Small laundries, dry cleaners and hotels lose most of their finishing time to shirts and jackets pressed by hand. They need a tensioning form finisher: the operator dresses a body form with a damp garment, and the machine steams it, blows it dry and holds it taut, so that it comes off ready to hang. Sleeves, hem and front opening must all come out smooth, and short sleeves must work too. One person runs it all day beside other machines, in hot, damp air full of lint. A touch-up iron and a mirror for seeing the garment's back should be at hand.

The machine sells through laundry-equipment dealers at a middle price, so cost matters, but downtime matters as much. Local fitters service it. The maker is a sheet-metal and tube shop with no budget for press tools and a small assembly crew that shares one hoist.

| Need | Target or limit |
|---|---|
| Volume | 150 a year |
| Output | 30 shirts an hour |
| Garment, damp | up to 3 kg, of which 1.5 kg at each cuff |
| Garment length below the collar seam | 750 to 900 mm |
| Hem, all round | 750 mm and up |
| Working space, everything at its farthest | 3.0 m wide, 2.4 m deep, 2.2 m high |
| Mass | 300 kg at most |
| Electricity | 400 V three-phase with neutral; 3.6 kW by rating plates, iron and controls apart |
| Steam | 6 bar, up to 25 kg/h; inlet and condensate G 1/2 |
| Compressed air | 6 bar, G 1/4 |
| Part that closes on the garment's front | 150 N at most until shut; full force only when no finger fits in |

The designer's answer:

**Two minutes a shirt**

Thirty shirts an hour leaves 120 s each, of which I allow about 60 s for hot air. A damp shirt holds roughly 0.1 kg of water, so drying it takes 0.1 kg × 2.5 MJ/kg = 250 kJ, or 4 kW over that minute before losses. I want about 10 kW. Electric heating would break the 3.6 kW limit by itself, so the air is heated by a steam coil: 17 kg/h × 2.07 MJ/kg / 3600 = 9.8 kW. The electricity then goes to a 2.2 kW blower, a 0.4 kW suction fan and 1.0 kW in the plate that presses the front.

The blower's 276 mm impeller turns at 2,870 rpm, a tip speed of 41 m/s. That gives roughly 1.2 × 41² = 2.0 kPa to inflate a cloth bust; what the coil and the leaking cloth leave of it is to be measured. A non-return flap keeps steam out of the blower. Live steam passes a strainer, then a stainless separator, 76 mm across with a 3 mm wall. Its hoop stress away from the ports is 0.6 × 76 / 6 = 7.6 MPa. The spray valve and the iron take dry steam from its top.

**What pulls the cloth**

Fans apart, fifteen movements are powered. Electric actuators would each need a drive, sealing against steam and some way of limiting force. Air cylinders stall without damage, and a regulator can set their pull. Air is on site, so all fifteen are cylinders, and adjustments made once per garment type stay manual.

**A front that closes gently, then hard**

A hot blade must press the placket flat against a post. It hangs on a column that pivots in a housing on the base's front. One double-acting cylinder at full pressure would be simplest, but it could trap a hand and would leave the hot blade shut if the air failed. Instead a bore 50 cylinder only closes, and a tension spring opens.

The cylinder's lever is 315 mm. At 0.5 bar it gives 98 N × 0.315 m = 31 N m. The blades' weight adds about 17 N m and the spring takes 195 N × 0.18 m = 35 N m, so 13 N m is left to close. An inductive switch must see the column's lever in its shut position before a second valve adds full pressure. Then 1,178 N × 0.315 m + 17 − 35 = 353 N m, or 540 N at the blade's bolt, 652 mm up. I design the post for 570 N; its stress and the fatigue of its foot weld are still to be worked out. The column is 80 × 60 × 2 tube, and at its pivot bore it sees about 33 MPa. Two 4 mm keels inside the base tie the cylinder's anchorage to the column's housing.

The aluminium hot plate is fixed at one row of screws. The farthest row is 440 mm away and moves 440 × 23e-6 × 180 K = 1.8 mm, so its slots leave 3 mm each way. A second, unheated soft blade on the same head is swung into use by hand.

**Sleeves**

Each arm is 30 mm square tube that swings from 8 to 38° off upright on a bore 25 cylinder. A 25 mm square tube slides in it over 280 mm, and a 20 mm tube inside that gives another 85 mm by hand. At 38° the swing cylinder's lever is 166 mm, so it pushes out with 295 N × 0.166 m = 49 N m and pulls back with 247 N × 0.166 m = 41 N m. The outward push puts about 20 MPa in the tube at the cylinder's bracket; the 2 mm walls are there for stiffness.

The return is tight. I estimate that the arm's weight takes 30 N m at full swing and 1.5 kg at the cuff another 9 N m. I feed the return at 6 bar always, but friction can use up the 2 N m that are left. 25 mm is the largest of the slim round cylinders to ISO 6432, so the swing cylinders must become bore 32 to ISO 15552, which pull back with 415 N × 0.166 m = 69 N m; they are bulkier and, drawn in, 290 mm long between pins that now come within 252 mm, so their place on bracket and arm has to be worked out without shortening that lever. Outward they push with 482 N × 0.166 m = 80 N m, which puts about 33 MPa in the tube. The height cylinder's 295 N is ample for about 6 kg, or 59 N, of slide, cuff head and sleeve.

**Hem and shoulders**

Three clamps ride on one carriage, guided by two 25 mm rods and four ball bushes. Separate lifts would need synchronising. A bore 40 cylinder holds 2 bar below its piston, 251 N against about 176 N of weight, so the carriage floats up with 75 N. Up to 2 bar above the piston, on 1,056 mm², gives 211 N down, so the hem is pulled with anything from nothing to 136 N.

Each clamp closes with 188 N × 40.3 mm = 7.6 N m, or 34 N at the middle of its pad. Three clamps hold 136 N only if cloth on pad reaches a friction of 136 / (6 × 34) = 0.67. With less, the hem slips first, which spares the garment but lets it go slack, so the friction of damp cloth must be measured and the pull set by it. A small hem on the rear clamp alone needs the pull turned down. The side expanders have 158 N × 62 mm = 9.8 N m, about 33 N at the pads.

The shoulder cylinder lifts both shoulders with 247 N × 70 mm = 17 N m, against about 4 N m from a 3 kg jacket at their tips.

**Making 150 without press tools**

Nearly everything is laser-cut and folded sheet, sawn tube or turned bar, welded and painted; parts in steam are mostly stainless or aluminium. That asks for straight bends, flat blanks and bosses welded on where a cylinder needs a pin. Moulds are kept for the foam hem pads and cuff jaws. The arms' sliding guides, 300 of each kind a year, are printed in PA12. Cylinders, valves, motors, coil, ball bushes and switchgear are bought.

**Things that move with hoses on them**

The carriage's air tubes hang in a loop with slack for the top of its stroke. Each arm has a sleeved bundle from the base, and the cuff's two lines bow behind the arm with slack for its full height. The console's cables run inside its tube; the iron's steam hose stays outside, so it shares no tube or hole with wiring. Position switches drive relays in series with the valve coils, which keeps cuffs and hem clamps apart whatever the program does.

**Building and servicing it**

The chassis gets its cylinders, steam parts and blower in the open. Then the hoist lowers the painted body over it with 1 mm clear all round. The cabinet's equipment, bust, carriage, cloth, front column, arms, covers and console follow. The coil draws out sideways behind a cover, the strainer and trap come out on one plate at the rear, and the lint screens are outside. Switchgear sits in a sealed box behind its own cover.

**Against the brief**

- *Output:* to be tested; the heat is there.
- *Short sleeves:* to be tested. With the hem clamps shut and the cuffs high, the interlocks let the arms come fully in.
- *Garment of 3 kg:* met at the shoulders. With 1.5 kg at each cuff the return swing has almost no margin: not met with bore 25, to be tested with bore 32.
- *Length:* met. The photocell travels from 472 to 872 mm above the floor and the collar seam is at 1,521 mm, so it finds hems 649 to 1,049 mm down; 750 to 900 mm are asked.
- *Hem:* to be tested. I expect the rear clamp alone to take 650 mm, and all three from 1,010 mm.
- *Space:* met, within 3.0 × 2.4 × 2.2 m. Width is 2.67 m over the air lines with the arms fully out, depth 2.14 m with the console swung to the front, height 1.98 m with the mirror raised.
- *Mass:* met. I budgeted 239 kg; the pieces add up to about 264 kg, which leaves 36 kg below the limit of 300 kg for the heavier swing cylinders.
- *Electricity:* met, 2.2 + 0.4 + 1.0 = 3.6 kW. The iron adds 0.8 kW and the controls up to 0.1 kW.
- *Steam:* connections met, both G 1/2. I estimate 17 kg/h while blowing and 21 kg/h while spraying, which leaves the iron 4 of the 25 kg/h; heavy use of the iron on top is to be tested, and its valve's flow screw set to suit.
- *Air:* met. The filter's inlet is G 1/4, and no cylinder is reckoned above 6 bar.
- *Front force:* met until shut. The heated blade's padding starts 143 mm above the pivot, where 13 N m / 0.143 m = 91 N and even 20 N m would give only 140 N. If it started 60 mm lower, its edge would press with about 155 N, and less pressure would leave too little to close the soft blade. The longest garment still ends above that edge. The switch must be set so that the gap at the blade's top is under 4 mm: to be tested.
- *Volume:* suits these processes. *Price:* not costed; parts and hours must be priced before release.
- *Iron and mirror:* both at hand, on the console and behind the bust. Whether the mirror shows the whole back is to be tested.
- *Heat, damp and lint:* to be tested over full working days. How warm the sealed switchgear box gets has yet to be worked out.

One more weak spot: at 6 bar the cuff jaws would push with 188 N across a 25 mm opening. Soft foam helps, but a finger can still get in, so a sealed regulator of their own holds their closing pressure at 2 bar: 188 N × 2 / 6 = 63 N. Whether that grips a heavy, wet cuff has to be tested.

The model that follows still has the bore 25 swing cylinders. They hold up its release, because of the heavy jacket.

design.py (build123d, millimetres) builds the pieces and their assembly, and ends with product, the parts list, where each made piece names the folder of its shop programs. Its other words: bodies: what moves as one, the first standing still; joins: how the copies of a body hold; joints: a tree, each at 0 in the pose drawn; stops: copies that meet at the end of a range; loops: pins that close a linkage; followers: pushed along until they touch; springs: their two ends; cables: drawn only; order: each copy with the way it comes from, and how far; show: about six seconds of the product at work; slings: cloth or cord fast to two bodies; bends: pressed aside as the other moves; yearly: how many are made in a year; spec: the ratings, loads, sizes and flows of such a product; drives: what moves each axis; tools: tool points with their payload. Part 1 of 7:

FILE: design.py
"""Tensioning form finisher for shirts and jackets: a bust that is inflated with steam and hot air, with pneumatic arms and clamps."""

import math
from contextlib import contextmanager
from functools import cache

from build123d import *


def polar(radius, degrees, centre=(0, 0)):
    return (centre[0] + radius * math.cos(math.radians(degrees)), centre[1] + radius * math.sin(math.radians(degrees)))


def grid(xs, ys):
    return [(x, y) for x in xs for y in ys]


def ring(radius, count, centre=(0, 0), start=0):
    return [polar(radius, start + k * 360 / count, centre) for k in range(count)]


def both(size, middle=0):
    return (middle - size, middle + size)


# Fits and holes
CLEAR = {3: 3.4, 4: 4.5, 5: 5.5, 6: 6.6, 8: 9, 10: 11}  # ISO 273
RIVET_NUT = {5: (7, 9.8, 5.5), 6: (9, 11.2, 6.5)}  # hole, length as set, thread
NUT_HOLE, EARTH_D = {d: sizes[0] for d, sizes in RIVET_NUT.items()}, 5
PRESS = 0.04  # on a bronze bush
PLAY = 0.2  # end play on a shoulder screw
STOP_PLAY = 0.6  # to each side of a stop pin in its slot, for the spring pin's free size and the paint
BOSS_D, BOSS_L, LONG_BOSS_L = 18, 9, 18  # welded bosses that carry the cylinders' pivots
PIN_D, BUSH_D = 12, 16  # main pivots and their bronze bushes

# Base: its front face lies on y = 0
HALF, BASE_L, BASE_FOOT, BASE_TOP, BASE_R = 275, 1280, 20, 290, 25
SHELL_T, PLATE_T, PAN_H = 2.5, 3, 55
FLOOR, DECK = BASE_FOOT + PLATE_T, BASE_TOP - SHELL_T
BODY_PLAY = 1  # all round, between the chassis and the body that is lowered over it
PAN_X = HALF - SHELL_T - BODY_PLAY
FEET = grid(both(250), (24, BASE_L - 24))
SHELL_SCREWS = [(y, 45) for y in (620, 930, 1240)]
HATCH_W, HATCH_Y, HATCH_SCREWS = 330, (8, 124), grid(both(150), (76,))
BUNDLE_HOLE = (190, 95)  # where an arm's air lines leave the side
PEDAL_X, PEDAL_Z, PEDAL_BOLTS, PEDAL_LEAD = 155, 62, both(20), (135, 102)
STEAM_IN, DRAIN_OUT, MAINS_IN = (150, 70), (80, 70), (-120, 70)
DRIP_HOLES = [(-20, 38), (-55, 38)]  # for the drain hoses of plenum and water pot
SCREEN_X, SCREEN_Z = 130, (115, 255)
SCREEN_SCREWS = grid(both(SCREEN_X + 14), (SCREEN_Z[0] + 10, SCREEN_Z[1] - 10))
PIPE_WINDOW, PIPE_SCREWS, PIPE_PLATE_T = ((48, 182), (40, 100)), grid((31, 199), STEAM_IN[1:]), 4
SERVICE_AT, SERVICE_WINDOW, SERVICE_COVER = (402, 176), (320, 172), (380, 184)  # on the right side
SERVICE_SCREWS = grid(both(176, SERVICE_AT[0]), both(60, SERVICE_AT[1]))
KEEL_X, KEEL_T, KEEL_END, NUT_BAR_T = 72, 4, 400, 8  # two keels close the front clamp's force
EARTH = {"Rear plate": (-190, 150), "Control box": (-205, 700), "Control cover": (-150, 700), "Hood": (-150, 1060), "panels": (1150, 520), "Blade plate": (-24, 745), "Blade back": (-24, 800), "Blade cover": (-24, 128), "Switch box": (30, -54), "Console": (505, 700)}

# Air path
BLOWER = (45, 1040)
SCROLL_Z, SCROLL_T, ROOF_T = (126, 246), 2, 6
THROAT_X, THROAT_Y = (-177, -33), 804
SCROLL = [(THROAT_X[0], THROAT_Y), (THROAT_X[0], 1245, 203), (230, 1245, 183), (230, 875, 163), (THROAT_X[1], 875)]
MOUNTS, PEDESTAL_H, MOUNT_H = grid((-200, 222), (890, 1215)), 80, 20
MOTOR_PLATE_T, MOTOR_PLATE_SCREWS = 5, ring(154, 6, BLOWER, 30)
PLENUM_X, PLENUM_Y, PLENUM_T, GASKET_T = 178, (150, 600), 2, 8
PLENUM_TOP = DECK - 6.7  # its edges sink into the gasket
PLENUM_DRAIN = (140, 400)
COIL_Y, COIL_Z, COIL_FLANGE_T = (440, 530), (136, 254), 3
COIL_PORTS, COIL_SCREWS = ((462, 232), (508, 158)), grid(both(58, sum(COIL_Y) / 2), (sum(COIL_Z) / 2,))
MOUTH_X, MOUTH_Y = 110, (160, 315)
DAMPER, DAMPER_Y, DAMPER_OPEN, DAMPER_RANGE = (-190, 256), 740, 35, (-35, 70)
DAMPER_LEVER, DAMPER_ANGLE, DAMPER_STOP_R = 105, 60, 26
CASE_Y, CASE_COVER_T, CASE_RIM = both(2, DAMPER_Y), 2, 14  # the shutter swings in a closed case
CASE_R, CASE_LEFT, CASE_LOW, CASE_HIGH = 213, -39, -139, 163  # its inside, from the shaft
SPIGOT_L, CONNECTOR_T, BAND_W = 20, 1.5, 9  # a cloth connector joins the case to the blower, which floats on its buffers
FLAP_PIVOT, FLAP_TILT, FLAP_OPEN, FLAP_BAR_D = (722, 238.5), 8, 75, 10  # a non-return flap keeps the steam out of the blower
FLAP_X, FLAP_L, FLAP_T, FLAP_LAND = 68.3, 111, 1.5, 5
SUCTION, SUCTION_X, SUCTION_R = (847, 362), -152, 100
SUCTION_SCREWS, SUCTION_IN, SUCTION_OUT = grid(both(75), both(40)), (-24, -66), (-45, 40)  # from the blower's axis and back face
WATER_POT, POT_SCREWS, POT_PORT_Z = (-70, 705), both(18), 85
CONSOLE_LEAD, EXHAUST = (207, 95), (-190, 314)

# Steam separator: a drum that lies along y, beside the plenum
SEPARATOR_D, SEPARATOR_Y, LID_T, LID_PORT, STRAP_T = 76, (222, 384), 12, -20, 3
SEPARATOR = (PLENUM_X + STRAP_T + SEPARATOR_D / 2, 135)
IRON_VALVE_Y, SPRAY_Y, INLET_Y, SOCKET_TOP, SOCKET_L = 245, 300, 355, 185, 32
SEPARATOR_PORTS, SOCKET_HOLE = (IRON_VALVE_Y, SPRAY_Y, INLET_Y), 30.4
STRAP_SCREWS = grid(both((INLET_Y - SPRAY_Y) / 2, SPRAY_Y), (184,))
VALVE_OUTLET, VALVE_SEAT, RING_T = (28, 20), 3, 1.5  # a seat of 3 passes 21 kg/h at 6 bar

# Cabinet
CABINET_Y, CABINET_BACK, CABINET_TOP, PANEL_T, PANEL_Z, FLANGE = 720, BASE_L - PLATE_T, 985, 1.5, (240, 925), 36
PANEL_SCREWS = grid((CABINET_Y + 20, CABINET_BACK - 20), (320, 610, 900))
HOOD_SCREWS = grid((CABINET_Y + 20, CABINET_BACK - 20), (942,))
GAUGE_X, GAUGE_Z, REGULATOR_DROP = -182, (905, 790, 675, 560), 57
ISLAND_SCREWS = grid((70, 150), (440, 740))
CONTROL_X, CONTROL_Y, CONTROL_Z, CONTROL_LAP = 240, 1140, (615, 955), 24  # a sealed box behind a window in the cabinet's back
CONTROL_SCREWS = grid(both(CONTROL_X + 13), both(140, sum(CONTROL_Z) / 2)) + grid(both(90), (CONTROL_Z[0] - 9, CONTROL_Z[1] + 9))
SEAL_T, SEAL_FITTED = 3, 2
ENTRY_Y, ENTRY_PLATE, ENTRY_PITCH, ENTRY_SCREWS = 1212, (222, 92, 6), 24, grid(both(104), both(36))  # flange FL 21, in the box's bottom
ENTRY_ROWS = [{"mains": 12, "chassis earth": 3, "blower": 10, "suction": 9, "heater": 6, "iron": 5, "iron valve": 5, "stop": 5},
              {"hood earth": 3, "left earth": 3, "first valves": 8, "column earth": 3, "second valves": 8, "steam valve": 6, "dump valve": 4, "interlocks": 7},
              {"right earth": 3, "left pedal": 6, "right pedal": 6, "column": 4, "photocell": 5, "console earth": 3, "bus": 5, "reset": 3}]  # each cable's diameter
ENTRIES = {name: (d, (k - 3.5) * ENTRY_PITCH, ENTRY_Y + (row - 1) * ENTRY_PITCH) for row, entries in enumerate(ENTRY_ROWS) for k, (name, d) in enumerate(entries.items())}
RAIL_Z, RAIL_SCREWS = 840, both(226)
UPPER_SCREEN = (80, 215)  # from the lower one: its air cools the motors
VALVE_BOARD, VALVE_BOARD_AT = (180, 100), (0, 712)
VALVE_BOARD_HOLES = grid(both(VALVE_BOARD[0] / 2 - 5), both(VALVE_BOARD[1] / 2 - 5))
FILTER_AT, ISOLATOR_AT = (-150, 500), (1000, 395)
ISOLATOR, ISOLATOR_SCREWS, ISOLATOR_GLANDS, ISOLATOR_SEAT = (84, 144), both(64), both(20), 0.5 - HALF  # it stands on a bracket, through a window in the panel
DUMP_VALVE, DUMP_SCREWS = (0, 465), both(30)
SEALED_PORTS = [(x, 19, ISLAND_SCREWS[-1][1] - 12) for x in (82, 110, 138)]  # on top of the valve island: front blade, carriage, cuff jaws
MIRROR_POST, MIRROR_TUBE, MIRROR_Z, MIRROR_LIFT, MIRROR_TILT = (228, 741.5), 32, 1730, 192, 28
MIRROR_END, MIRROR_SIZE, MIRROR_X, MIRROR_SOCKET_Z, MIRROR_LOCK_Z = -146, (288, 245), 2, (820, 950), 885
MIRROR_STOPS = (MIRROR_SOCKET_Z[0] - MIRROR_LIFT - 3, CABINET_TOP + PANEL_T + 3)  # two cross pins
HOSE_HOLES, MAINS_RISER, SHOULDER_LINES = ((150, 345), (95, 345)), (-232, 1110), (-205, 300)
BUNDLE_D = 15  # the carriage's eight tubes of 4 and its switches' lead, in a sleeve

# Bust
BUST_Y, FOOT_R, FOOT_T, COLLAR_H = 295, 230, 3, 30
FOOT_BACK, FOOT_CORNER = 430, 125  # flat behind, where the rear clamp comes down
FOOT = [(-FOOT_R, FOOT_BACK, FOOT_CORNER), (-FOOT_R, BUST_Y - FOOT_R, FOOT_R - 2), (FOOT_R, BUST_Y - FOOT_R, FOOT_R - 2), (FOOT_R, FOOT_BACK, FOOT_CORNER)]
FOOT_SCREWS, KEEL_SCREWS = grid(both(196), (223, 355)), grid(both(60), (116,))
RIB_T, RIB_H, GUSSET_TOP = 3, 50, 470
POST_Y, POST_D, BRIDGE_Z, BRIDGE_T = 350, 40, 1376, 5
POST_CRANK, POST_BENDS, POST_BEND_R = 60, (400, 560, 1125, 1225), 80  # it is cranked forward, out of the rear pad's way
SPRAY_X, SPRAY_D, SPRAY_TOP, SPRAY_STAY_Z = 54, 15, 1290, 1258
SPRAY_RUN_Z, SPRAY_BEND, WEEP_X = SOCKET_TOP + VALVE_OUTLET[1], 30, 130  # it runs in the plenum, and drains into it
BEAD_D, BEAD_Z = 4, 308  # the drawstring is tied below this bead
CHANNEL_O, CHANNEL, CHANNEL_TOP, PAD_T = 168, (80, 40), 1045, 12
NECK_D, NECK_Z = 89, (1490, 1573)
SHOULDER_X, SHOULDER_Z, SHOULDER_DROP, HORN_T, YOKE_T = 70, 1452, 12, 10, 6
SHOULDER_SLOPE, SHOULDER_TOP = 16, (2, 58)  # from the pivot
YOKE_Y, HORN_Y, PIVOT_BUSH_L = 22.5, 13.6, 11.8  # the bushes stand proud of their levers, on shoulders of 12
COLLAR_POST, COLLAR_PIVOT, COLLAR_RANGE = (0, 272), (222, 1602), (-45, 2)
TAPPED_POST_L, COLLAR_ARM_X, COLLAR_ARM_T, COLLAR_KNOB_Z, COLLAR_STOP_R = 52, (-16, 10), 15, 1547, 15
COLLAR_HEEL, COLLAR_SLOPE, FORK_W = (COLLAR_PIVOT[0] - COLLAR_ARM_T / 2, 1506.5), 38, 12
COLLAR_HOOK, COLLAR_SPRING_D = polar(20, 58, COLLAR_PIVOT), 10  # the spring passes the pivot 32 degrees open
ANVIL_FOOT, ANVIL_L, ANVIL_W, FELT_T = (218.6, 1484), 26, 44, 6

# Front clamp: o runs from the column's axis toward the bust, a runs up that axis from the pivot
LEAN, COLUMN_PIVOT, COLUMN_OPEN = 6, (-60, 415), 18
COLUMN, COLUMN_A, COLUMN_CAP_T, COLUMN_LEVER = (80, 60), (-90, 545), 8, 315
CHEEK_X, CHEEK_T, HOUSING_O, HOUSING_TOP = 43, 4, -44, 446
HOUSING_BOLTS, HOUSING_SCREWS = grid(both(64), (46, 149, 251)), (-35, -275)
FRONT_ANCHOR, FRONT_STROKE, FRONT_EYE_X, COLUMN_LEVER_T = (370, 59), 125, 12.6, 12
SWIVEL_W, ANCHOR_GAP, ANCHOR_T = 31.8, 34, 8  # the swivel eye MP4 of ISO 15552, bore 50, between its lugs
OPENER_HOOK, OPENER_ANCHOR, OPENER_D, OPENER_WIRE = (15, -180), (30, 136, 236), 28, 3.2  # the opening spring, from the lever (o, a) to a lug on the keel
FRONT_SWITCH, SWITCH_TAB_X, SWITCH_GAP = (-19, -250), -9, 2  # it sees the lever's side
SWITCH_EDGE, SWITCH_NOTCH = 5, 40  # it switches when the floor of a notch in the lever comes this near its axis
SILL_O, LIP_A = -34, 26  # no gap at the column is over 4 wide, ISO 13857; above the pivot the cover's edge is rubber
BACK_Y, BACK_Z, BACK_SCREWS = (-32, 44), (273, 412), grid((-22,), (312, 388))
BOX_X, BOX_O, BOX_A = 48, -75, (353, 463)
JOYSTICK, BOX_SWITCH_X = (-52, 438), (-20, 22)
BOX_SCREWS, SWITCH_LEAD_A, HEATER_LEAD_A, HEATER_HOLE = grid((0,), (380, 520)), 398, 505, (24, 700)
HEAD_X, HEAD_A, HEAD_DECK_T, SPINDLE_D = 42, (568, 648), 12, 20
BLADE_CHANGE, INDEX_R, INDEX_AT, INDEX_GAP, INDEX_HOLE, HEAD_STOP_R = (-90, 0), 30, 135, 0.5, 8, 22
HEATER_T, SPINE, SPINE_A = 7, 25, (165, 870)
BLADE_O, BLADE_W, BLADE_A, BLADE_PIN = 150, 106, (149, 1072), (92, 652)  # the plate, inside its wrap; nearer the pivot it would pinch harder
BLADE_SLOPE, JACKET_T, BINDING_LAP, BLADE_PIPING_D, EARTH_WELL = 20, 5, 2, 8, (16, 26)
BLADE_SCREWS, BLADE_FIXED_A, BLADE_SLOT = grid(both(46), (190, 380, 630, 880, 1010)), 630, (7.4, 13)  # the hot plate grows 2 mm from its middle row
BULB, BULB_AT = (6, 80), (24, 745)  # the thermostat's bulb lies in the plate
COVER_X, COVER = 39, [(70, 664), (55, 680), (80, 848), (122, 924)]
THERMOSTAT_AT, COVER_SCREWS = 88, (14, 156)  # along the cover's long face
SOFT_AT, SOFT_TILT, SOFT_L, SOFT_W, SOFT_KNOBS = (-100, 540), 3.5, 804, 50, (-220, 200)
SOFT_BACK, SOFT_STOP_R, SOFT_ARM_T = -16, 22, 8

# Hem carriage
GUIDE_X, GUIDE_Y, GUIDE_D, GUIDE_TOP = 70, 645, 25, 980  # 25 mm stay free for a finger at both ends, ISO 13854
GUIDE_SCREWS = grid(both(100), (950,))
CARRIAGE_Y, CARRIAGE_T, CARRIAGE_Z, CARRIAGE_RANGE = 613, 6, (530, 773), (-215, 185)
BLOCKS, BLOCK_PITCH = grid(both(GUIDE_X), (600, 736)), (54, 50)
LIFT_Y, LIFT_BOLTS = 652, 38
CARRIAGE_SWITCH = 452  # behind its cylinder's front face, where the piston stands with the carriage down
BEAM_Z, BEAM, BEAM_X, EAR_T = 550, (40, 30), 265, 5
EXPANDER, EXPANDER_TUBE, EXPANDER_FRONT, EXPANDER_TAIL, EXPANDER_RANGE = (300, 593), 25, 230, 62, (-30, 7)
EXPANDER_ANCHOR, EXPANDER_STROKE, EXPANDER_KNOB_Y = (119, 680), 40, 247
SENSOR_AT, REFLECTOR_W, REFLECTOR_T, REFLECTOR_Z = (47, 687), 40, 0.6, (682, 732)
SIDE_CLAMP_Y, REAR_CLAMP_Y, REAR_CLAMP_AJAR, CLAMP_OPEN = BUST_Y, 465, 4, 30
REAR_PIVOT, REAR_STUB_Y, REAR_EYE, REAR_ANCHOR = (498, BEAM_Z), (470, 516), (557, 584), (552, 748)  # the rear clamp tips forward, to get inside the hem
REAR_STROKE, REAR_RANGE = 15, (-0.9, 14.7)
CLAMP_T, LEVER_T, THRUST_T, CLAMP_HUB = 8, 10, 1, (20, 14, 23.5)  # the hub's diameter, bore and length
CLAMP_PIVOT, CLAMP_ANCHOR, CLAMP_EYE, CLAMP_PIN = (32, 603), (71, 613), (24, 787), (15, 828)
CLAMP_SWITCH = (34, -1)  # behind the cylinder's nose, where the piston stands when the pads meet
PAD_W, PAD_H, PAD_THICK, PAD_R, PAD_SHEET, PIPING_D = 150, 270, 18, 260, 1.5, 3
INNER_PAD, OUTER_PAD = (-33, 675), (-14, 690)  # crown and lower edge

# Arms: u runs outward from an arm's axis, a runs up that axis from the swing pin
ARM_Y, FOLD_X, FOLD_Z, KNUCKLE_T, KNUCKLE_R = 285, 308, 45.5, 25, 24.8
HINGE_T, LEAF_T, HINGE_BOLTS, FOLD_SCREW_X, FOLD_RANGE = 8, 6, both(41), 340, (0, 90)
LEAF_GAP = 1.5  # between the knuckle and each leaf
SWING_PIN, SWING, SWING_RANGE = (455, 48), 24, (-16, 14)
ARM, SLIDE, EXTENSION = 30, 25, 20
ARM_A, SLIDE_A, SLEEVE_A, EXTENSION_A = (-18, 662), (462, 1085), (929, 1085), (950, 1248)
POST_X, POST_TOP, POST_PIN_Z, OUTRIGGER, BUFFER_A = 357, 264, 236, (118, 246), 55
LIFT_U, LIFT_RANGE, GUIDE_PLATE_T, GUIDE_H = 38, (-230, 50), 4, 20
SWING_SWITCH, LIFT_SWITCH = (115, 1), (57, -1)  # behind the cylinders' noses, and on which side
LOCK_A, STOP_A, EXTENSION_IN = 1050, 1072, 85
WRIST, WRIST_RANGE, WRIST_STOP_R = (-32, 1208), (-30, 30), 15
LINK_A, KNUCKLE_SCREWS, BLOCK_LINK_SCREWS = both(16), (-69, -84), (-139, -156)
SWIVEL_U, SWIVEL_D, SWIVEL_LOCK_U, LOCK_STEM = (-164, -115), 16, -125, 40
HOLDER_SCREWS, HOLDER_TOP, HOLDER_EYE, HOLDER_T = (1195, 1225), 1246, 28, 2  # it holds the cuff's air lines
CUFF_U, CUFF_Y, CUFF_ROLL, CUFF_PLATE, CUFF_T = -180, 8.5, 45, ((-42, 152), 50), 4
INSERT_D, INSERT_L, JAW_S, JAW_STROKE, JAW_Z = 70, 75, 48, 25, -24
JAW_RESERVE, SHOE_T, FINGER = 5, 4, (12, 60)  # the reserve of stroke squeezes the foam
SLIDER_T, TIES_A, FOOT_PIN_A, GUIDE_BOSS_L = 15, (520, 630), 9, 16
CUFF_CYLINDER_S = JAW_S + SLIDER_T / 2 + 1.6 + 6 + JAW_STROKE  # slider, washer, rod

# Console: u runs along its arm, v toward the rear
CONSOLE_POST, CONSOLE_YAW, CONSOLE_RANGE, CONSOLE_TUBE = (237, -22), -25, (-85, 35), 30
SOCKET_Z, SOCKET_BOLTS, SOCKET_BRAKE_Z = (134, 256), grid(both(27, CONSOLE_POST[0] - 2), (152, 238)), 195
CONSOLE_U, CONSOLE_T, CONSOLE_END_T, CONSOLE_ENTRY_Z = (300, 567), 2, 4, 701
CONSOLE_SCREWS = grid((-115, 50), (653,))
CONSOLE = [(-160, 638), (-160, 688), (-95, 709), (-25, 770), (85, 770), (85, 638)]
KEYPAD, KEYPAD_BOARD = (228, 78), (216, 72)
KEYPAD_HOLES = grid(both(103), both(31))
DISPLAYS = [(-76, 17, 15), (-50, 17, 28), (-18, 17, 28), (14, 17, 28)]  # place and width
KEYS = [(-76, 1), (-76, -9), (-76, -19), *grid((-48, -18, 12), (-7, -19))]
BUTTONS, STOP_BUTTON = [(-108, 14), (-108, -12), (-50, 14), (-25, 14), (35, 14), (35, -12)], (98, 0)  # the last button resets the stop
GUARD_U, LEAD_ROD, LEAD_ROD_TOP = (308, 490), (553, 66), 1530
IRON_AT, IRON_LEAD, IRON_HOSE_D = (441, 38), (537, 700), 7
HOSE_OUT, HOSE_TIES, HOSE_V = (140, 205), (110, 245, 380), 27  # the iron's steam hose leaves the base's side, and stands off the tube's back
HOSE_CLIPS, HOSE_RISE, CLIP_T = grid((345, 520), (658,)), 14, 1  # it passes behind the console, above these screws
RACK_V, RACK_Z, WIRE_V, WIRE_Z, WIRE_D = -20, (672, 748), -146, 650, 6
VENT_CLAMP_U, HAND_CLAMP_U, STRETCHER_U = (610, 668), (648, 717), (584, 603)
RACK_L, WIRE_END = 138, 744
SLAT_L, SLAT_T, SLAT_TOP = 670, 11, 782
BOW, BOW_HALF, BOW_R, BOW_SPLAY, BOW_SCREWS = (16, 4), 58, 60, 4, (-85, -420)  # free, a stretcher is 225 wide at its tips; it spreads a sleeve of 180 with 13 N

# Cloth. Rows: height, half width, front, back, fullness
CLOTH_T = 1


def front_at(z, offset):
    """Where the plane that lies `offset` behind the column's axis passes the height z."""
    return COLUMN_PIVOT[0] + (z - COLUMN_PIVOT[1]) * math.tan(math.radians(LEAN)) + offset / math.cos(math.radians(LEAN))


SHIRT = [(z, half, front_at(z, BLADE_O + 1), back, n) for z, half, back, n in ((805, 268, 433, 3), (950, 268, 433, 3), (1060, 258, 433, 3.4), (1130, 260, 433, 3.5), (1215, 272, 429, 3.5), (1330, 270, 415, 3.5), (1420, 256, 398, 3.5), (1470, 236, 382, 3.5))]
SHIRT += [(1490, 190, 212, 372, 3.2), (1508, 122, 226, 362, 2.8), (1521, 80, 233, 356, 2.3), (1538, 66, 238, 353, 2.1), (1570, 52, 244, 347, 2)]
BUST = [(z, half, front_at(z, BLADE_O + 4), back, 3.5) for z, half, back in ((695, 226, 395), (785, 226, 395), (850, 196, 395), (955, 186, 395), (1050, 190, 395), (1130, 202, 398), (1215, 230, 408), (1330, 256, 406), (1416, 251, 393), (1465, 231, 378))]
BUST += [(1485, 185, 211.5, 368, 3.2), (1503, 117, 224.5, 358, 2.8), (1516, 74, 235, 351, 2.3), (1530, 54, 244, 345, 2.1), (1546, 45.6, 249.4, 340.6, 2)]
SKIRT = [(297.7, 236, 59, 437, 2), (306, 241, 54, 440, 2), (320, 241, 54, 439, 2), (340, 245, 53, 428, 2), (360, 238, 66, 408, 2.1), (382, 246, 64, 396, 2.1), (408, 236, 82, 395, 2.2)]
SKIRT += [(z, half, front_at(z, BLADE_O + 2), 395, n) for z, half, n in ((450, 246, 2.5), (530, 258, 2.9), (600, 266, 3.2), (624, 260, 3.4), (640, 241, 3.5), (660, 229, 3.5))] + BUST[:1]
SKIRT_BACK = [(*row[:4], BUST[0][4]) for row in SKIRT]
SHIRT_COLLAR, COLLAR_GAP = [(1521, 81.3, 231.8, 357.2, 2.3), (1548, 72, 233, 359, 2.2), (1580, 54, 242, 350, 2)], 2  # turned up, and open at the front
SKIRT_SEAM = 59  # to each side of the panel that covers the front post
GATHER_ANGLE, GATHER_Z = 55, (305, 412)  # a cord in a casing gathers the skirt's foot, to each side of the front
COVER_ARMHOLE = 246  # the cover ends here at each side, in a hemmed opening that blows into the sleeve
POCKET = ((72, 182), (1185, 1335))
ARMHOLE = (262, 1346, 130, 78, 0)
SLEEVE = [ARMHOLE, (325, 1332, 115, 82, 0), (405, 1315, 101, 80, 0), (490, 1297, 88, 74, 4), (590, 1278, 69, 60, 10), (650, 1266, 59, 51, 16)]  # x, z, half height, half depth, tilt
CUFF_R, CUFF_SAG, CORD_D = 38, ((85, 14), (45, 9), (3, 4)), 4


# ---------------------------------------------------------------- Features

CUT = Mode.SUBTRACT
UP, DOWN, LEFT, RIGHT, FRONT, REAR = (0, 0, 1), (0, 0, -1), (-1, 0, 0), (1, 0, 0), (0, -1, 0), (0, 1, 0)
AXES = {"x": RIGHT, "y": REAR, "z": UP}


def spot(axis, point, level):
    """A point of a sketch that is seen along `axis`, in space."""
    a, b = point[:2]
    return {"x": (level, a, b), "y": (a, level, b), "z": (a, b, level)}[axis]


def rounded_path(points, radii, closed=False):
    """Lines through the points, with an arc of its radius at each corner."""
    points, corners = [Vector(p) for p in points], []
    for k, (corner, radius) in enumerate(zip(points, radii)):
        if not radius:
            corners.append((corner, None, corner))
            continue
        back, on = (points[k - 1] - corner).normalized(), (points[(k + 1) % len(points)] - corner).normalized()
        half = math.radians(back.get_angle(on)) / 2
        middle = corner + (back + on).normalized() * (radius / math.sin(half) - radius)
        corners.append((corner + back * (radius / math.tan(half)), middle, corner + on * (radius / math.tan(half))))
    edges = []
    for k, (start, middle, end) in enumerate(corners):
        if middle is not None:
            edges.append(Edge.make_three_point_arc(start, middle, end))
        following = corners[(k + 1) % len(corners)][0]
        if (closed or k < len(corners) - 1) and (following - end).length > 1e-5:
            edges.append(Edge.make_line(end, following))
    return Wire(edges)


def sketch(outline, axis="y", level=0):
    """A face from its corners: (a, b) or (a, b, radius)."""
    return Face(rounded_path([spot(axis, p, level) for p in outline], [p[2] if len(p) > 2 else 0 for p in outline], closed=True))


def rectangle(a, b, radius=0):
    return [(a[0], b[0], radius), (a[1], b[0], radius), (a[1], b[1], radius), (a[0], b[1], radius)]


def prism(outline, axis, span, mode=Mode.ADD):
    extrude(sketch(outline, axis, min(span)), abs(span[1] - span[0]), dir=AXES[axis], mode=mode)


def flat(thickness, outline):
    """A plate that lies evenly about y = 0, so that it serves on either side of the machine."""
    prism(outline, "y", both(thickness / 2))


def block(x, y, z, radius=0, mode=Mode.ADD):
    prism(rectangle(x, y, radius), "z", z, mode)


def rounds(d, points, axis, span, mode=Mode.ADD):
    with Locations(*(Plane(spot(axis, p, sum(span) / 2), z_dir=AXES[axis]).location for p in points)):
        Cylinder(d / 2, abs(span[1] - span[0]), mode=mode)


def holes(d, points, axis="y", span=both(2000)):
    rounds(d, points, axis, span, CUT)


def windows(outlines, axis="y", span=both(2000)):
    extrude([sketch(outline, axis, min(span)) for outline in outlines], abs(span[1] - span[0]), dir=AXES[axis], mode=CUT)


def slot(a, b):
    """The outline of a slot with round ends that fills the ranges a and b."""
    return rectangle(a, b, min(a[1] - a[0], b[1] - b[0]) / 2)


def arc_slot(centre, radius, angles, width, axis="y"):
    """A curved slot in which a stop pin runs."""
    start, end = angles
    middle, r = (start + end) / 2, width / 2
    on = lambda distance, angle: spot(axis, polar(distance, angle, centre), -1000)
    tip = lambda angle, way: spot(axis, polar(r, angle + 90 * way, polar(radius, angle, centre)), -1000)
    arcs = [(on(radius + r, start), on(radius + r, middle), on(radius + r, end)), (on(radius + r, end), tip(end, 1), on(radius - r, end)),
            (on(radius - r, end), on(radius - r, middle), on(radius - r, start)), (on(radius - r, start), tip(start, -1), on(radius + r, start))]
    extrude(Face(Wire([Edge.make_three_point_arc(*arc) for arc in arcs])), 2000, dir=AXES[axis], mode=CUT)


def stop_slot(centre, radius, angles, pin, axis="y"):
    """A curved slot whose ends stop a pin at these angles."""
    short = math.degrees((STOP_PLAY - 0.1) / radius)
    arc_slot(centre, radius, (angles[0] + short, angles[1] - short), pin + 2 * STOP_PLAY, axis)


def beside(path, distance):
    """The path moved to its left."""
    points = [Vector(p[:2]) for p in path]
    normals = [Vector(-(b - a).Y, (b - a).X).normalized() for a, b in zip(points, points[1:])]
    moves = [normals[0], *((m + n) / (1 + m.dot(n)) for m, n in zip(normals, normals[1:])), normals[-1]]
    return [tuple(p + move * distance)[:2] for p, move in zip(points, moves)]


def folded(path, thickness, axis, span, radius=None):
    """Bent sheet: one face follows the path and the metal lies to its left. A corner's third number is its inside radius."""
    other = beside(path, thickness)
    near, far = [path[0][:2]], [other[0]]
    for before, corner, after, moved in zip(path, path[1:], path[2:], other[1:]):
        inside = corner[2] if len(corner) > 2 else radius or thickness
        turns_left = (corner[0] - before[0]) * (after[1] - corner[1]) > (corner[1] - before[1]) * (after[0] - corner[0])
        near.append((*corner[:2], inside + thickness * turns_left))
        far.append((*moved, inside + thickness * (not turns_left)))
    prism([*near, path[-1][:2], other[-1], *far[::-1]], axis, span)


def box_tube(size, wall, axis, span, centre=(0, 0)):
    for inset, mode in ((0, Mode.ADD), (wall, CUT)):
        prism(rectangle(both(size[0] / 2 - inset, centre[0]), both(size[1] / 2 - inset, centre[1]), 1.5 * wall - inset), axis, span, mode)


def round_tube(d, wall, axis, span, centre=(0, 0)):
    rounds(d, [centre], axis, span)
    holes(d - 2 * wall, [centre], axis, span)


def spun(outline, mode=Mode.ADD):
    """A body of revolution about z, from corners (radius, z)."""
    revolve(sketch(outline), Axis.Z, mode=mode)


def sleeve(d, bore, span, edge=0.5):
    """A turned ring with broken edges."""
    low, high = span
    spun([(bore / 2, low), (d / 2 - edge, low), (d / 2, low + edge), (d / 2, high - edge), (d / 2 - edge, high), (bore / 2, high)])


def bent(points, radius, d, wall=0):
    """Rod or tube, bent at each inner point."""
    path = rounded_path(points, [0, *[radius] * (len(points) - 2), 0])
    start = Plane(points[0], z_dir=Vector(points[1]) - Vector(points[0]))
    sweep(Face(Wire.make_circle(d / 2, start), [Wire.make_circle(d / 2 - wall, start)] if wall else []), path)


def hexagon(flats, span, mode=Mode.ADD):
    prism(ring(flats / math.sqrt(3), 6), "z", span, mode)


def facing(point, way):
    """A place at the point, whose z points that way."""
    way = Vector(way)
    return Plane(point, x_dir=REAR if abs(way.X) > 0.99 else Vector(RIGHT) - way.normalized() * way.normalized().X, z_dir=way).location


def point(place, *local):
    return (place * Pos(*local)).position


def heading(place, local):
    return point(place, *local) - place.position


def on_face(start, end, distance, x=0):
    """A place on the sloping face from start to end (y, z), with z out of that face, toward the front and top."""
    along = (Vector(0, *end[:2]) - Vector(0, *start[:2])).normalized()
    return Plane(Vector(x, *start[:2]) + along * distance, x_dir=RIGHT, z_dir=Vector(RIGHT).cross(along)).location


def face_holes(place, d, points, depth=4):
    with Locations(*(place * Pos(*p[:2]) for p in points)):
        Cylinder(d / 2, 2 * depth, mode=CUT)


def face_windows(place, outlines, depth=4):
    extrude([sketch(outline, "z", -depth).moved(place) for outline in outlines], 2 * depth, dir=heading(place, UP), mode=CUT)


# Frames of the sub-assemblies, as drawn
COLUMN_FRAME = Pos(0, *COLUMN_PIVOT) * Rot(-LEAN, 0, 0)
ARM_FRAME = Pos(SWING_PIN[0], ARM_Y, SWING_PIN[1]) * Rot(0, SWING, 0)
CUFF_FRAME = ARM_FRAME * Plane((CUFF_U, CUFF_Y, WRIST[1]), x_dir=UP, z_dir=LEFT).location * Rot(0, 0, -CUFF_ROLL)
CONSOLE_FRAME = Pos(*CONSOLE_POST) * Rot(0, 0, CONSOLE_YAW)
CONSOLE_MID = sum(CONSOLE_U) / 2
DECK_FACE = on_face(CONSOLE[1], CONSOLE[2], math.dist(CONSOLE[1], CONSOLE[2]) / 2, CONSOLE_MID)
KEYPAD_FACE = on_face(CONSOLE[2], CONSOLE[3], math.dist(CONSOLE[2], CONSOLE[3]) / 2, CONSOLE_MID)
BOX_FACE = on_face((BOX_O, BOX_A[1]), (-COLUMN[1] / 2 - 2, COLUMN_A[1] + COLUMN_CAP_T), 27)
COVER_FACE = on_face(COVER[1], COVER[2], 0)
SOFT_FRAME = Pos(SOFT_AT[0], 0, SOFT_AT[1]) * Rot(0, -SOFT_TILT, 0)
MIRROR_FRAME = Pos(MIRROR_X, MIRROR_POST[1], MIRROR_Z) * Rot(90 + MIRROR_TILT, 0, 0) * Pos(0, -52, MIRROR_TUBE / 2)
VALVE_BOARD_FRAME = facing(spot("y", VALVE_BOARD_AT, CONTROL_Y + PANEL_T), REAR)
FLAP_FRAME = Pos(sum(THROAT_X) / 2, *FLAP_PIVOT) * Rot(-FLAP_TILT, 0, 0)
LYING = Rot(-90, 0, 0)  # lays a flat plate down, its z toward the rear
ACROSS = Rot(0, 0, 90)  # turns a flat plate, its x toward the rear


def in_column(o, a):
    """A point of the column's side view, as y and z."""
    return tuple(point(COLUMN_FRAME, 0, o, a))[1:]


# ---------------------------------------------------------------- Standard parts

CAP_HEAD = {3: (5.5, 3, 2.5), 4: (7, 4, 3), 5: (8.5, 5, 4), 6: (10, 6, 5), 8: (13, 8, 6), 10: (16, 10, 8)}  # ISO 4762: head, height, key
BUTTON_HEAD = {3: (5.7, 1.65, 2), 4: (7.6, 2.2, 2.5), 5: (9.5, 2.75, 3), 6: (10.5, 3.3, 4), 8: (14, 4.4, 5)}  # ISO 7380
SHOULDER = {8: (13, 5.5, 6, 11), 10: (16, 7, 8, 13), 12: (18, 9, 10, 16), 16: (24, 11, 12, 18)}  # ISO 7379: head, height, thread, its length
COARSE = {3: 0.5, 4: 0.7, 5: 0.8, 6: 1, 8: 1.25, 10: 1.5, 12: 1.75, 16: 2}
G_HALF, G_QUARTER = (20.96, 1.814), (13.16, 1.337)  # ISO 228: diameter, pitch
ROUND_CYLINDER = {20: (21.3, 27, 16, 20, 8, 24, 20, 71, 11), 25: (26.5, 30, 17, 22, 10, 28, 22, 76, 12)}  # ISO 6432: barrel, cap, its length, nose, rod, WF, AM, pivot, eye
SQUARE_CYLINDER = {40: (54, 105, 16, 30, 12, 24), 50: (65, 106, 20, 37, 16, 32)}  # ISO 15552: side, body, rod, WH, KK, AM
ROD_END = {8: (12, 9, 22, 36, 16, 12.5), 10: (14, 10.5, 26, 43, 20, 15), 16: (21, 15, 40, 64, 28, 22)}  # ISO 12240-4 K: ball, ring, head, height, thread, neck
MOTOR = {90: (140, 115, 8, 95, 24, 50, 8, 174, 283, 134), 71: (105, 85, 6, 70, 14, 30, 5, 138, 213, 112)}  # IEC 60072 B14: flange, bolts, thread, spigot, shaft, its length, key, housing, length, box
SWIVEL_FLANGE = 27  # from a square cylinder's back to its pivot
SWITCH = (28, 6, 5)  # a cylinder switch's length, width and height


def thread(d, start, end, male=False, pitch=None):
    return {"male": male, "d": d, "pitch": pitch or COARSE[d], "from": list(start), "to": list(end)}


def axial(d, start, end, male=False, pitch=None):
    return thread(d, (0, 0, start), (0, 0, end), male, pitch)


def shank(d, length):
    return [(0, -length), (0.4 * d, -length), (d / 2, 0.1 * d - length), (d / 2, 0)]


@cache
def make_cap_screw(d, length):
    head, height, key = CAP_HEAD[d]
    with BuildPart() as screw:
        spun([*shank(d, length), (head / 2, 0), (head / 2, 0.9 * height), (0.45 * head, height), (0, height)])
        hexagon(key, (0.45 * height, height), CUT)
    return screw.part


@cache
def make_button_screw(d, length):
    head, height, key = BUTTON_HEAD[d]
    with BuildPart() as screw:
        spun([*shank(d, length), (head / 2, 0), (head / 2, 0.2 * height), (0.38 * head, 0.72 * height), (0.68 * key, height), (0, height)])
        hexagon(key, (0.4 * height, height), CUT)
    return screw.part


@cache
def make_wood_screw(d, length):
    with BuildPart() as screw:
        spun([*shank(d, length), (d, 0), (d, 0.4 * d), (0.6 * d, 0.7 * d), (0, 0.7 * d)])
    return screw.part


@cache
def make_shoulder_screw(d, length):
    head, height, screw_d, screw_l = SHOULDER[d]
    seat = -length - PLAY
    with BuildPart() as screw:
        spun([(0, seat - screw_l), (screw_d / 2, seat - screw_l), (screw_d / 2, seat), (d / 2 - 0.02, seat), (d / 2 - 0.02, 0), (head / 2, 0), (head / 2, height - 0.6), (head / 2 - 0.6, height), (0, height)])
        hexagon(d / 2, (height / 2, height), CUT)
    return screw.part


@cache
def make_step_screw(length):
    """DIN 923, M5."""
    with BuildPart() as screw:
        spun([(0, -length - 7), (2.5, -length - 7), (2.5, -length), (3.48, -length), (3.48, 0), (5.5, 0), (5.5, 2.7, 0.8), (0, 2.7)])
        block(both(0.6), both(6), (1.4, 3), mode=CUT)
    return screw.part


@cache
def make_nut(d, flats, height, collar=0):
    with BuildPart() as nut:
        hexagon(flats, (0, height))
        if collar:
            rounds(flats - 1, [(0, 0)], "z", (height, height + collar))
        holes(d, [(0, 0)], "z")
    return nut.part


@cache
def make_rivet_nut(d):
    hole, length, screw_l = RIVET_NUT[d]
    with BuildPart() as nut:
        spun([(d / 2 + 0.3, 0), (hole / 2, 0), (hole / 2, 0.4 - length), (hole / 2 - 0.3, -length), (d / 2, -length), (d / 2, screw_l - length), (d / 2 + 0.3, screw_l - length)])
    return nut.part


@cache
def make_ring(bore, d, length):
    """Washers, bushes and spring pins."""
    with BuildPart() as piece:
        sleeve(d, bore, (0, length), min(0.3, length / 4))
    return piece.part


@cache
def make_flanged_bush(bore, d, length, flange, flange_t):
    with BuildPart() as bush:
        spun([(bore / 2, -length), (d / 2 - 0.3, -length), (d / 2, 0.5 - length), (d / 2, 0), (flange / 2, 0), (flange / 2, flange_t), (bore / 2, flange_t)])
    return bush.part


@cache
def make_pin(d, span):
    """Grooved pins, studs and set screws."""
    with BuildPart() as pin:
        sleeve(d, 0, span, 0.08 * d)
    return pin.part


@cache
def make_ball_knob(d, screw_d, depth):
    with BuildPart() as knob:
        with Locations((0, 0, 0.42 * d)):
            Sphere(d / 2)
        block(both(d), both(d), (-d, 0), mode=CUT)
        holes(screw_d, [(0, 0)], "z", (0, depth + 1))
    return knob.part


@cache
def make_clamping_lever(stud):
    with BuildPart() as lever:
        spun([*shank(8, stud), (6.5, 0), (6.5, 6), (9.2, 6), (9.2, 26, 3), (0, 26)])
        loft([sketch(rectangle(both(w), (low, high), 2.5), "x", x) for x, w, low, high in ((4, 6.5, 12, 25), (56, 4.5, 29, 36))])
        rounds(10, [(57, 0)], "z", (27, 39))
    return lever.part


@cache
def make_tommy_screw(stud):
    """Its tall hub carries the ball clear of the face that it is screwed into."""
    hub, lever, ball = 22, 16, 22
    with BuildPart() as screw:
        spun([*shank(8, stud), (7, 0), (7, hub, 2), (0, hub)])
        rounds(6, [(0, lever)], "x", (0, 30))
        with Locations((36, 0, lever)):
            Sphere(ball / 2)
    return screw.part


@cache
def make_swivel_lock():
    """A ball knob on a threaded stem, whose tip lies on z = 0."""
    with BuildPart() as screw:
        spun([(0, 0), (3.2, 0), (4, 0.8), (4, LOCK_STEM), (0, LOCK_STEM)])
        with Locations((0, 0, LOCK_STEM + 12)):
            Sphere(16)
    return screw.part


@cache
def make_tube_plug(size, wall):
    with BuildPart() as plug:
        block(both(size / 2), both(size / 2), (0, 5), 3)
        block(both(size / 2 - wall), both(size / 2 - wall), (-12, 0), wall / 2)
        block(both(size / 2 - wall - 2), both(size / 2 - wall - 2), (-12, 1), mode=CUT)
    return plug.part


@cache
def make_rubber_buffer(d, height, screw_d, stud, tapped=0):
    with BuildPart() as buffer:
        spun([*shank(screw_d, stud), (d / 2, 0), (d / 2, height, 1.5), (0, height)])
        if tapped:
            holes(screw_d, [(0, 0)], "z", (height - tapped, height))
    return buffer.part


@cache
def make_round_plug():
    r = MIRROR_TUBE / 2
    with BuildPart() as plug:
        spun([(0, 0), (r - 4, 0), (r - 4, -12), (r - 1.97, -12), (r - 1.97, 0), (r, 0), (r, 4, 2), (0, 4)])
    return plug.part


@cache
def make_hole_plug():
    with BuildPart() as plug:
        spun([(0, 0), (6.8, 0), (6.8, -6), (8.03, -6), (8.03, 0), (10, 0), (10, 2, 1.5), (0, 2)])
    return plug.part


@cache
def make_levelling_foot():
    with BuildPart() as foot:
        spun([(0, 0), (20, 0), (20, 5), (8, 10), (5, 10), (5, 50), (0, 50)])
    return foot.part


@cache
def make_grommet(bore, hole, wall=3, head=3):
    r = hole / 2
    with BuildPart() as grommet:
        spun([(bore / 2, -wall - 2), (r, -wall - 2), (r + 1.2, -wall - 0.6), (r + 1.2, -wall), (r, -wall), (r, 0), (r + 3, 0), (r + 3, head, 1), (bore / 2, head)])
    return grommet.part


@cache
def make_friction_washer():
    with BuildPart() as washer:
        flat(1, rectangle(both(21), both(21), 21))
        holes(8.4, [(0, 0)])
        holes(4 + 2 * STOP_PLAY, [(0, WRIST_STOP_R)])
    return washer.part


@cache
def make_jaw_finger():
    d, length = FINGER
    with BuildPart() as finger:
        spun([*shank(8, 16), (d / 2, 0), (d / 2, length - 1), (d / 2 - 1, length), (0, length)])
        hexagon(6, (length - 6, length), CUT)
    return finger.part


@cache
def make_cable_gland():
    with BuildPart() as gland:
        spun([(6, -9), (10, -9), (10, 4), (11.5, 4), (11.5, 24, 4), (6, 24)])
        hexagon(24, (0, 5))
        holes(12, [(0, 0)], "z")  # drawn up on the mains lead
    return gland.part


# ---------------------------------------------------------------- Cylinders and motors


@cache
def make_round_barrel(bore, stroke, switch=None):
    """The nose's shoulder lies on z = 0, and the rear pivot runs along y. switch: how far behind the nose one is fitted, and on the ports' side (1) or the other."""
    barrel, cap, cap_l, nose, rod, _, _, pivot, eye = ROUND_CYLINDER[bore]
    back = eye - pivot - stroke
    with BuildPart() as body:
        spun([(0, back), (cap / 2, back), (cap / 2, back + cap_l), (barrel / 2, back + cap_l), (barrel / 2, -cap_l), (cap / 2, -cap_l), (cap / 2, 0), (11, 0), (11, nose - 1), (10, nose),
              (rod / 2 + 0.05, nose), (rod / 2 + 0.05, -cap_l), (bore / 2, -cap_l), (bore / 2, back + cap_l), (0, back + cap_l)])
        flat(16, [(-eye + 1, back), (-eye + 1, back - 2 * eye + 1, eye - 1), (eye - 1, back - 2 * eye + 1, eye - 1), (eye - 1, back)])
        holes(8, [(0, -pivot - stroke)])
        for z, way in ((-cap_l / 2, -1), (back + cap_l / 2, 1)):  # flow controls, and their needle screws
            rounds(10, [(0, z)], "x", (cap / 2 - 2, cap / 2 + 14))
            rounds(6, [(cap / 2 + 7, 0)], "z", (z, z + way * 13))
        if switch:  # on its band
            (depth, side), (length, width, height) = switch, SWITCH
            round_tube(barrel + 1.2, 1, "z", both(3, -depth))
            block((side * (barrel / 2 - 0.5), side * (barrel / 2 + height)), both(width / 2), both(length / 2, -depth))
    return body.part


@cache
def make_round_rod(bore, stroke):
    _, _, cap_l, _, rod, shoulder, screw_l, pivot, eye = ROUND_CYLINDER[bore]
    low, high = eye - pivot - stroke + cap_l + 0.1, -cap_l - stroke - 0.1
    with BuildPart() as piston:
        spun([(0, low), (bore / 2 - 0.05, low), (bore / 2 - 0.05, high), (rod / 2, high), (rod / 2, shoulder + screw_l - 0.8), (rod / 2 - 0.8, shoulder + screw_l), (0, shoulder + screw_l)])
    return piston.part


@cache
def make_square_barrel(bore, stroke, swivel, switch=None):
    """The front face lies on z = 0. switch: how far behind that face one is fitted."""
    side, length, rod, _, _, _ = SQUARE_CYLINDER[bore]
    back = -length - stroke
    with BuildPart() as body:
        block(both(side / 2 - 2), both(side / 2 - 2), (back, 0), 10)
        for span in ((back, back + 33), (-33, 0)):
            block(both(side / 2), both(side / 2), span, 6)
        rounds(rod + 19, [(0, 0)], "z", (0, 20))
        holes(bore, [(0, 0)], "z", (back + 33, -33))
        holes(rod + 0.1, [(0, 0)], "z", (-33, 20))
        block(both(SWITCH[1] / 2), (2 - side / 2, 2 - side / 2 + SWITCH[2] - 1), (back + 33, -33), mode=CUT)  # the switches' groove
        if switch:
            block(both(SWITCH[1] / 2), (1 - side / 2, 1 - side / 2 + SWITCH[2]), both(SWITCH[0] / 2, -switch))
        if swivel:
            flat(SWIVEL_W, [(-13, back), (-13, back - SWIVEL_FLANGE - 13, 13), (13, back - SWIVEL_FLANGE - 13, 13), (13, back)])
            holes(PIN_D, [(0, back - SWIVEL_FLANGE)])
        else:
            holes(6, grid(both(LIFT_BOLTS / 2), both(LIFT_BOLTS / 2)), "z", (back, back + 16))
    return body.part


@cache
def make_square_rod(bore, stroke):
    _, length, rod, shoulder, screw_d, screw_l = SQUARE_CYLINDER[bore]
    low, high = 33.1 - length - stroke, -33.1 - stroke
    with BuildPart() as piston:
        spun([(0, low), (bore / 2 - 0.05, low), (bore / 2 - 0.05, high), (rod / 2, high), (rod / 2, shoulder), (screw_d / 2, shoulder), (screw_d / 2, shoulder + screw_l), (0, shoulder + screw_l)])
    return piston.part


@cache
def make_cuff_cylinder():
    """ISO 21287, bore 20."""
    stroke = JAW_STROKE + JAW_RESERVE
    with BuildPart() as body:
        block(both(17.75), both(17.75), (-37 - stroke, 0), 4)
        holes(20, [(0, 0)], "z", (-26 - stroke, -11))
        holes(10.1, [(0, 0)], "z", (-11, 0))
        holes(5, grid(both(11), both(11)), "z", (-10, 0))
    return body.part

@cache
def make_cuff_piston():
    low, high = both(7.4, -18.5 - JAW_STROKE - JAW_RESERVE)
    with BuildPart() as piston:
        spun([(0, low), (9.95, low), (9.95, high), (5, high), (5, 6), (3, 6), (3, -6), (0, -6)])
    return piston.part


@cache
def make_rod_end(d):
    """The ball's middle is the origin, and the shank points down."""
    ball, width, head, height, screw_l, neck = ROD_END[d]
    with BuildPart() as end:
        rounds(head, [(0, 0)], "y", both(width / 2))
        rounds(d + 3.5, [(0, 0)], "y", both(ball / 2))
        spun([(0, -height), (neck / 2 + 1, -height), (neck / 2 + 1, 5 - height), (neck / 2, 6 - height), (neck / 2, -head / 2 - 4), (width / 2 - 0.5, 2 - head / 2), (0, 2 - head / 2)])
        holes(d, [(0, 0)])
        holes(d, [(0, 0)], "z", (-height, screw_l - height + 1))
    return end.part


@cache
def make_motor(frame):
    """The flange's face lies on z = 0, and the terminal box faces y."""
    flange, bolts, screw_d, spigot, shaft, _, _, housing, length, box = MOTOR[frame]
    r = housing / 2
    with BuildPart() as motor:
        spun([(shaft / 2 + 3.05, 2.5), (spigot / 2, 2.5), (spigot / 2, 0), (flange / 2, 0), (flange / 2, -22), (r - 10, -26), (r - 10, -0.58 * length), (r, -0.58 * length), (r, 28 - length), (r - 9, -length, 6), (0, -length),
              (0, -0.7 * length), (shaft / 2 + 0.05, -0.7 * length), (shaft / 2 + 0.05, -0.55 * length), (r / 2, -0.55 * length), (r / 2, -35), (shaft / 2 + 3.05, -35)])
        with Locations((0, 0, -0.29 * length - 15)), PolarLocations(r - 6, 20):
            Box(11, 3, 0.58 * length - 30)  # fins
        block(both(45), (r - 14, box), (-100, -26), 5)
        holes(screw_d, ring(bolts / 2, 4, start=45), "z", (-14, 0))
    return motor.part


@cache
def make_rotor(frame):
    _, _, _, _, shaft, reach, key, housing, length, _ = MOTOR[frame]
    low, r = 1 - 0.7 * length, housing / 4 - 0.4
    with BuildPart() as rotor:
        spun([(0, low), (shaft / 2, low), (shaft / 2, 0.3 - 0.55 * length), (r, 0.3 - 0.55 * length), (r, -35.3), (shaft / 2 + 3, -35.3), (shaft / 2 + 3, 3), (shaft / 2, 3), (shaft / 2, reach), (key / 2, reach), (key / 2, reach - 19), (0, reach - 19)])
        block(both(key / 2), (shaft / 2 - 3, shaft / 2 + 0.4 * key), (8, reach - 2))  # key, DIN 6885
    return rotor.part


@cache
def make_impeller(frame, d, depth, blades):
    """Drawn on its motor's shaft, and open toward z."""
    _, _, _, _, shaft, reach, key, _, _, _ = MOTOR[frame]
    back = reach / 3 + 2
    with BuildPart() as wheel:
        spun([(shaft / 2, 3), (shaft, 3), (shaft, back), (d / 2, back), (d / 2, back + 2), (shaft, back + 2), (shaft, reach), (shaft / 2, reach)])
        with Locations((0, 0, back + depth / 2)), PolarLocations(0.41 * d, blades):
            Box(0.17 * d, 1.5, depth - 2, rotation=(0, 0, 25))
        spun([(0.35 * d, back + depth - 2), (d / 2, back + depth - 2), (d / 2, back + depth), (0.35 * d, back + depth)])
        block(both(key / 2), (0, shaft / 2 + 0.4 * key + 0.2), (0, reach), mode=CUT)
    return wheel.part


@cache
def make_suction_rotor():
    """A side-channel wheel on its motor's rotor."""
    _, _, _, _, shaft, reach, *_ = MOTOR[71]
    r = SUCTION_R - 12
    with BuildPart() as wheel:
        spun([(shaft / 2, 3), (shaft, 3), (shaft, 13), (r, 13), (r, 32.5), (r - 2, 32.5), (r - 2, 16), (52, 16), (52, 32.5), (50, 32.5), (50, 16), (shaft, 16), (shaft, reach), (shaft / 2, reach)])
        with Locations((0, 0, 24)), PolarLocations((r + 50) / 2, 36):
            Box(r - 52, 1.5, 17)
        add(make_rotor(71))
    return wheel.part


@cache
def make_suction_motor():
    """The motor with the blower's housing. The air goes the long way round the channel, from the inlet to the outlet, which lies low so that water leaves with it."""
    r, spigot = SUCTION_R, MOTOR[71][3] / 2
    with BuildPart() as housing:
        spun([(spigot, 0), (r, 0), (r, 38, 3), (r - 8, 38), (r - 8, 58, 14), (48, 58, 14), (48, 38), (0, 38)] + [(0, 12), (spigot, 12)])
        rounds(36, [SUCTION_IN], "z", (50, 82))
        rounds(36, [SUCTION_OUT], "x", (60, r + 20))
        spun([(0, 12), (r - 11, 12), (r - 11, 33), (r - 12, 33), (r - 12, 54, 10), (52, 54, 10), (52, 33), (0, 33)], CUT)
        holes(28, [SUCTION_IN], "z", (45, 82))
        holes(28, [SUCTION_OUT], "x", (60, r + 20))
        prism([polar(51, -90), polar(r - 10, -90), polar(r - 10, -65), polar(51, -65)], "z", (33, 48))  # stripper
        holes(6, SUCTION_SCREWS, "z", (0, 11))
        add(make_motor(71))
    return housing.part


@cache
def make_water_pot():
    level = POT_PORT_Z - FLOOR
    with BuildPart() as pot:
        block(both(28), both(26), (0, level + 22), 6)
        rounds(34, [(0, level)], "x", both(44))
        rounds(12, [(0, 19)], "x", (0, 42))  # drain valve
        block(both(25), both(23), (15.5, level + 19), 3, CUT)
        holes(28, [(0, level)], "x")
        holes(7, [(0, 19)], "x", (0, 42))
        block(both(1), both(24), (36, level + 20))  # baffle
        holes(6, grid(POT_SCREWS, (0,)), "z", (0, 14))
    return pot.part


# ---------------------------------------------------------------- Steam, air and electrics


@cache
def make_steam_coil():
    """A drawer: its flange closes the plenum's side, and both ports lie in it."""
    x, face, (low, high) = PLENUM_X - PLENUM_T - 1, PLENUM_X + COIL_FLANGE_T, COIL_Z
    with BuildPart() as coil:
        block((-x, PLENUM_X), COIL_Y, COIL_Z)
        prism(rectangle(both(65, sum(COIL_Y) / 2), (low - 8, high + 6), 4), "x", (PLENUM_X, face))
        windows([rectangle(both(x - 23), (low + 2, high - 2))])  # between the headers
        rounds(16, grid((COIL_Y[0] + 22, COIL_Y[1] - 22), (low + 22, (low + high) / 2, high - 22)), "x", both(x - 20))
        with Locations((0, sum(COIL_Y) / 2, (low + high) / 2)), GridLocations(12, 1, 25, 1):
            Box(1.5, COIL_Y[1] - COIL_Y[0] - 4, high - low - 2)
        holes(G_HALF[0], COIL_PORTS, "x", (face - 16, face))
        holes(CLEAR[6], COIL_SCREWS, "x", (PLENUM_X, face))
    return coil.part


@cache
def make_hose_union():
    with BuildPart() as union:
        spun([(0, -14), (G_HALF[0] / 2, -14), (G_HALF[0] / 2, 0), (8, 0), (8, 20), (0, 20)])
        hexagon(26, (0, 9))
        holes(12, [(0, 0)], "z")
    return union.part


@cache
def make_steam_unit(body, length):
    """A strainer or a trap, screwed in by its G1/2 nipple."""
    with BuildPart() as unit:
        spun([(0, -14), (G_HALF[0] / 2, -14), (G_HALF[0] / 2, 0), (13, 0), (13, 12), (body / 2, 16), (body / 2, length - 24), (13, length - 20), (13, length - 10), (8, length - 10), (8, length), (0, length)])
        hexagon(27, (0, 10))
        holes(12, [(0, 0)], "z")
    return unit.part


@cache
def make_steam_valve(pipe):
    """An angle valve. Its coil stands on the nipple's axis, so that it is screwed in within a radius of 32."""
    reach, level = VALVE_OUTLET
    with BuildPart() as valve:
        spun([(0, -12), (G_HALF[0] / 2, -12), (G_HALF[0] / 2, 0), (13, 0), (13, 8), (16, 8), (16, 34), (19, 34), (19, 66, 2), (7, 66), (7, 71), (0, 71)])
        hexagon(27, (0, 8))
        rounds(pipe + 7, [(0, level)], "x", (-reach, 0))
        block((15, 30), both(10), (38, 62), 2)  # plug
        holes(10, [(0, 0)], "z", (-12, 10))
        holes(VALVE_SEAT, [(0, 0)], "z", (10, level))
        holes(pipe - 3, [(0, level)], "x", (-reach, 3))
        holes(pipe, [(0, level)], "x", (-reach, 14 - reach))
    return valve.part


@cache
def make_lint_screen():
    with BuildPart() as screen:
        flat(3, rectangle(both(SCREEN_X + 22), (SCREEN_Z[0] - 8, SCREEN_Z[1] + 8), 4))
        windows([rectangle((x, x + 8), SCREEN_Z) for x in range(-SCREEN_X, SCREEN_X, 12)])
        holes(CLEAR[5], SCREEN_SCREWS)
    return screen.part


@cache
def make_gauge():
    with BuildPart() as gauge:
        spun([(0, -30), (5, -30), (5, -12), (15, -12), (15, 0), (27, 0), (27, 15, 2), (19, 15), (19, 12), (21, 12), (21, 10), (0, 10)])
    return gauge.part


@cache
def make_gauge_dial():
    with BuildPart() as dial:
        rounds(42, [(0, 0)], "z", (10, 12))
        prism([(-2, 0), (2, -2), (9, 14)], "z", (12, 12.6))
    return dial.part


@cache
def make_regulator():
    with BuildPart() as regulator:
        spun([(0, 0), (15, 0), (15, 10), (14, 10), (13, 34, 3), (0, 34)])
        block(both(20), both(20), (-48, 0), 4)
    return regulator.part


@cache
def make_valve_island():
    (left, low), (right, high) = ISLAND_SCREWS[0], ISLAND_SCREWS[-1]
    with BuildPart() as island:
        prism(rectangle((left - 12, right + 12), (low - 10, high + 10), 3), "y", (0, 8))
        prism(rectangle((left - 10, right + 10), (low + 12, high - 12)), "y", (8, 30))
        for k in range(12):
            z = low + 14 + 23 * k
            prism(rectangle((left - 18, right + 18), (z, z + 19), 2), "y", (30, 60))
        holes(5, ISLAND_SCREWS)
        holes(G_QUARTER[0], [port[:2] for port in SEALED_PORTS], "z", (high - 22, high - 12))
    return island.part


@cache
def make_sealed_regulator():
    with BuildPart() as regulator:
        spun([(0, -9), (G_QUARTER[0] / 2, -9), (G_QUARTER[0] / 2, 0), (8, 0), (8, 10), (9, 10), (9, 42, 2), (5, 42), (5, 52), (0, 52)])
        hexagon(17, (0, 8))
    return regulator.part


@cache
def make_dump_valve():
    with BuildPart() as valve:
        block(both(14), both(37), (0, 8), 3)
        block(both(22), both(22), (0, 42), 3)
        block(both(11), both(15), (42, 74), 2)  # coil
        rounds(16, [(0, 26)], "y", (-60, -22))  # silencer
        holes(5, grid((0,), DUMP_SCREWS), "z", (0, 8))
    return valve.part


@cache
def make_air_filter():
    with BuildPart() as unit:
        block(both(40), both(14), (0, 4), 3)
        block(both(22), both(20), (4, 48), 4)
        rounds(36, [(0, 26)], "y", both(80))
        rounds(26, [(0, 0)], "z", (48, 54))
        block(both(4), both(17), (54, 66), 2)  # the shut-off valve's knob
        holes(6.5, [(9, 60)], "x")  # for a padlock
        holes(G_QUARTER[0], [(0, 26)], "x", (-22, -10))
        holes(CLEAR[5], grid(both(32), (0,)), "z")
    return unit.part


@cache
def make_isolator():
    width, height = ISOLATOR
    with BuildPart() as isolator:
        block(both(width / 2), both(height / 2), (0, 4), 4)
        block(both(width / 2), both(56), (4, 46), 6)
        rounds(36, [(0, 0)], "z", (46, 52))
        block(both(5), both(20), (52, 66), 3)
        holes(CLEAR[5], grid((0,), ISOLATOR_SCREWS), "z")
        holes(20, grid((0,), ISOLATOR_GLANDS), "z", (0, 12))
    return isolator.part
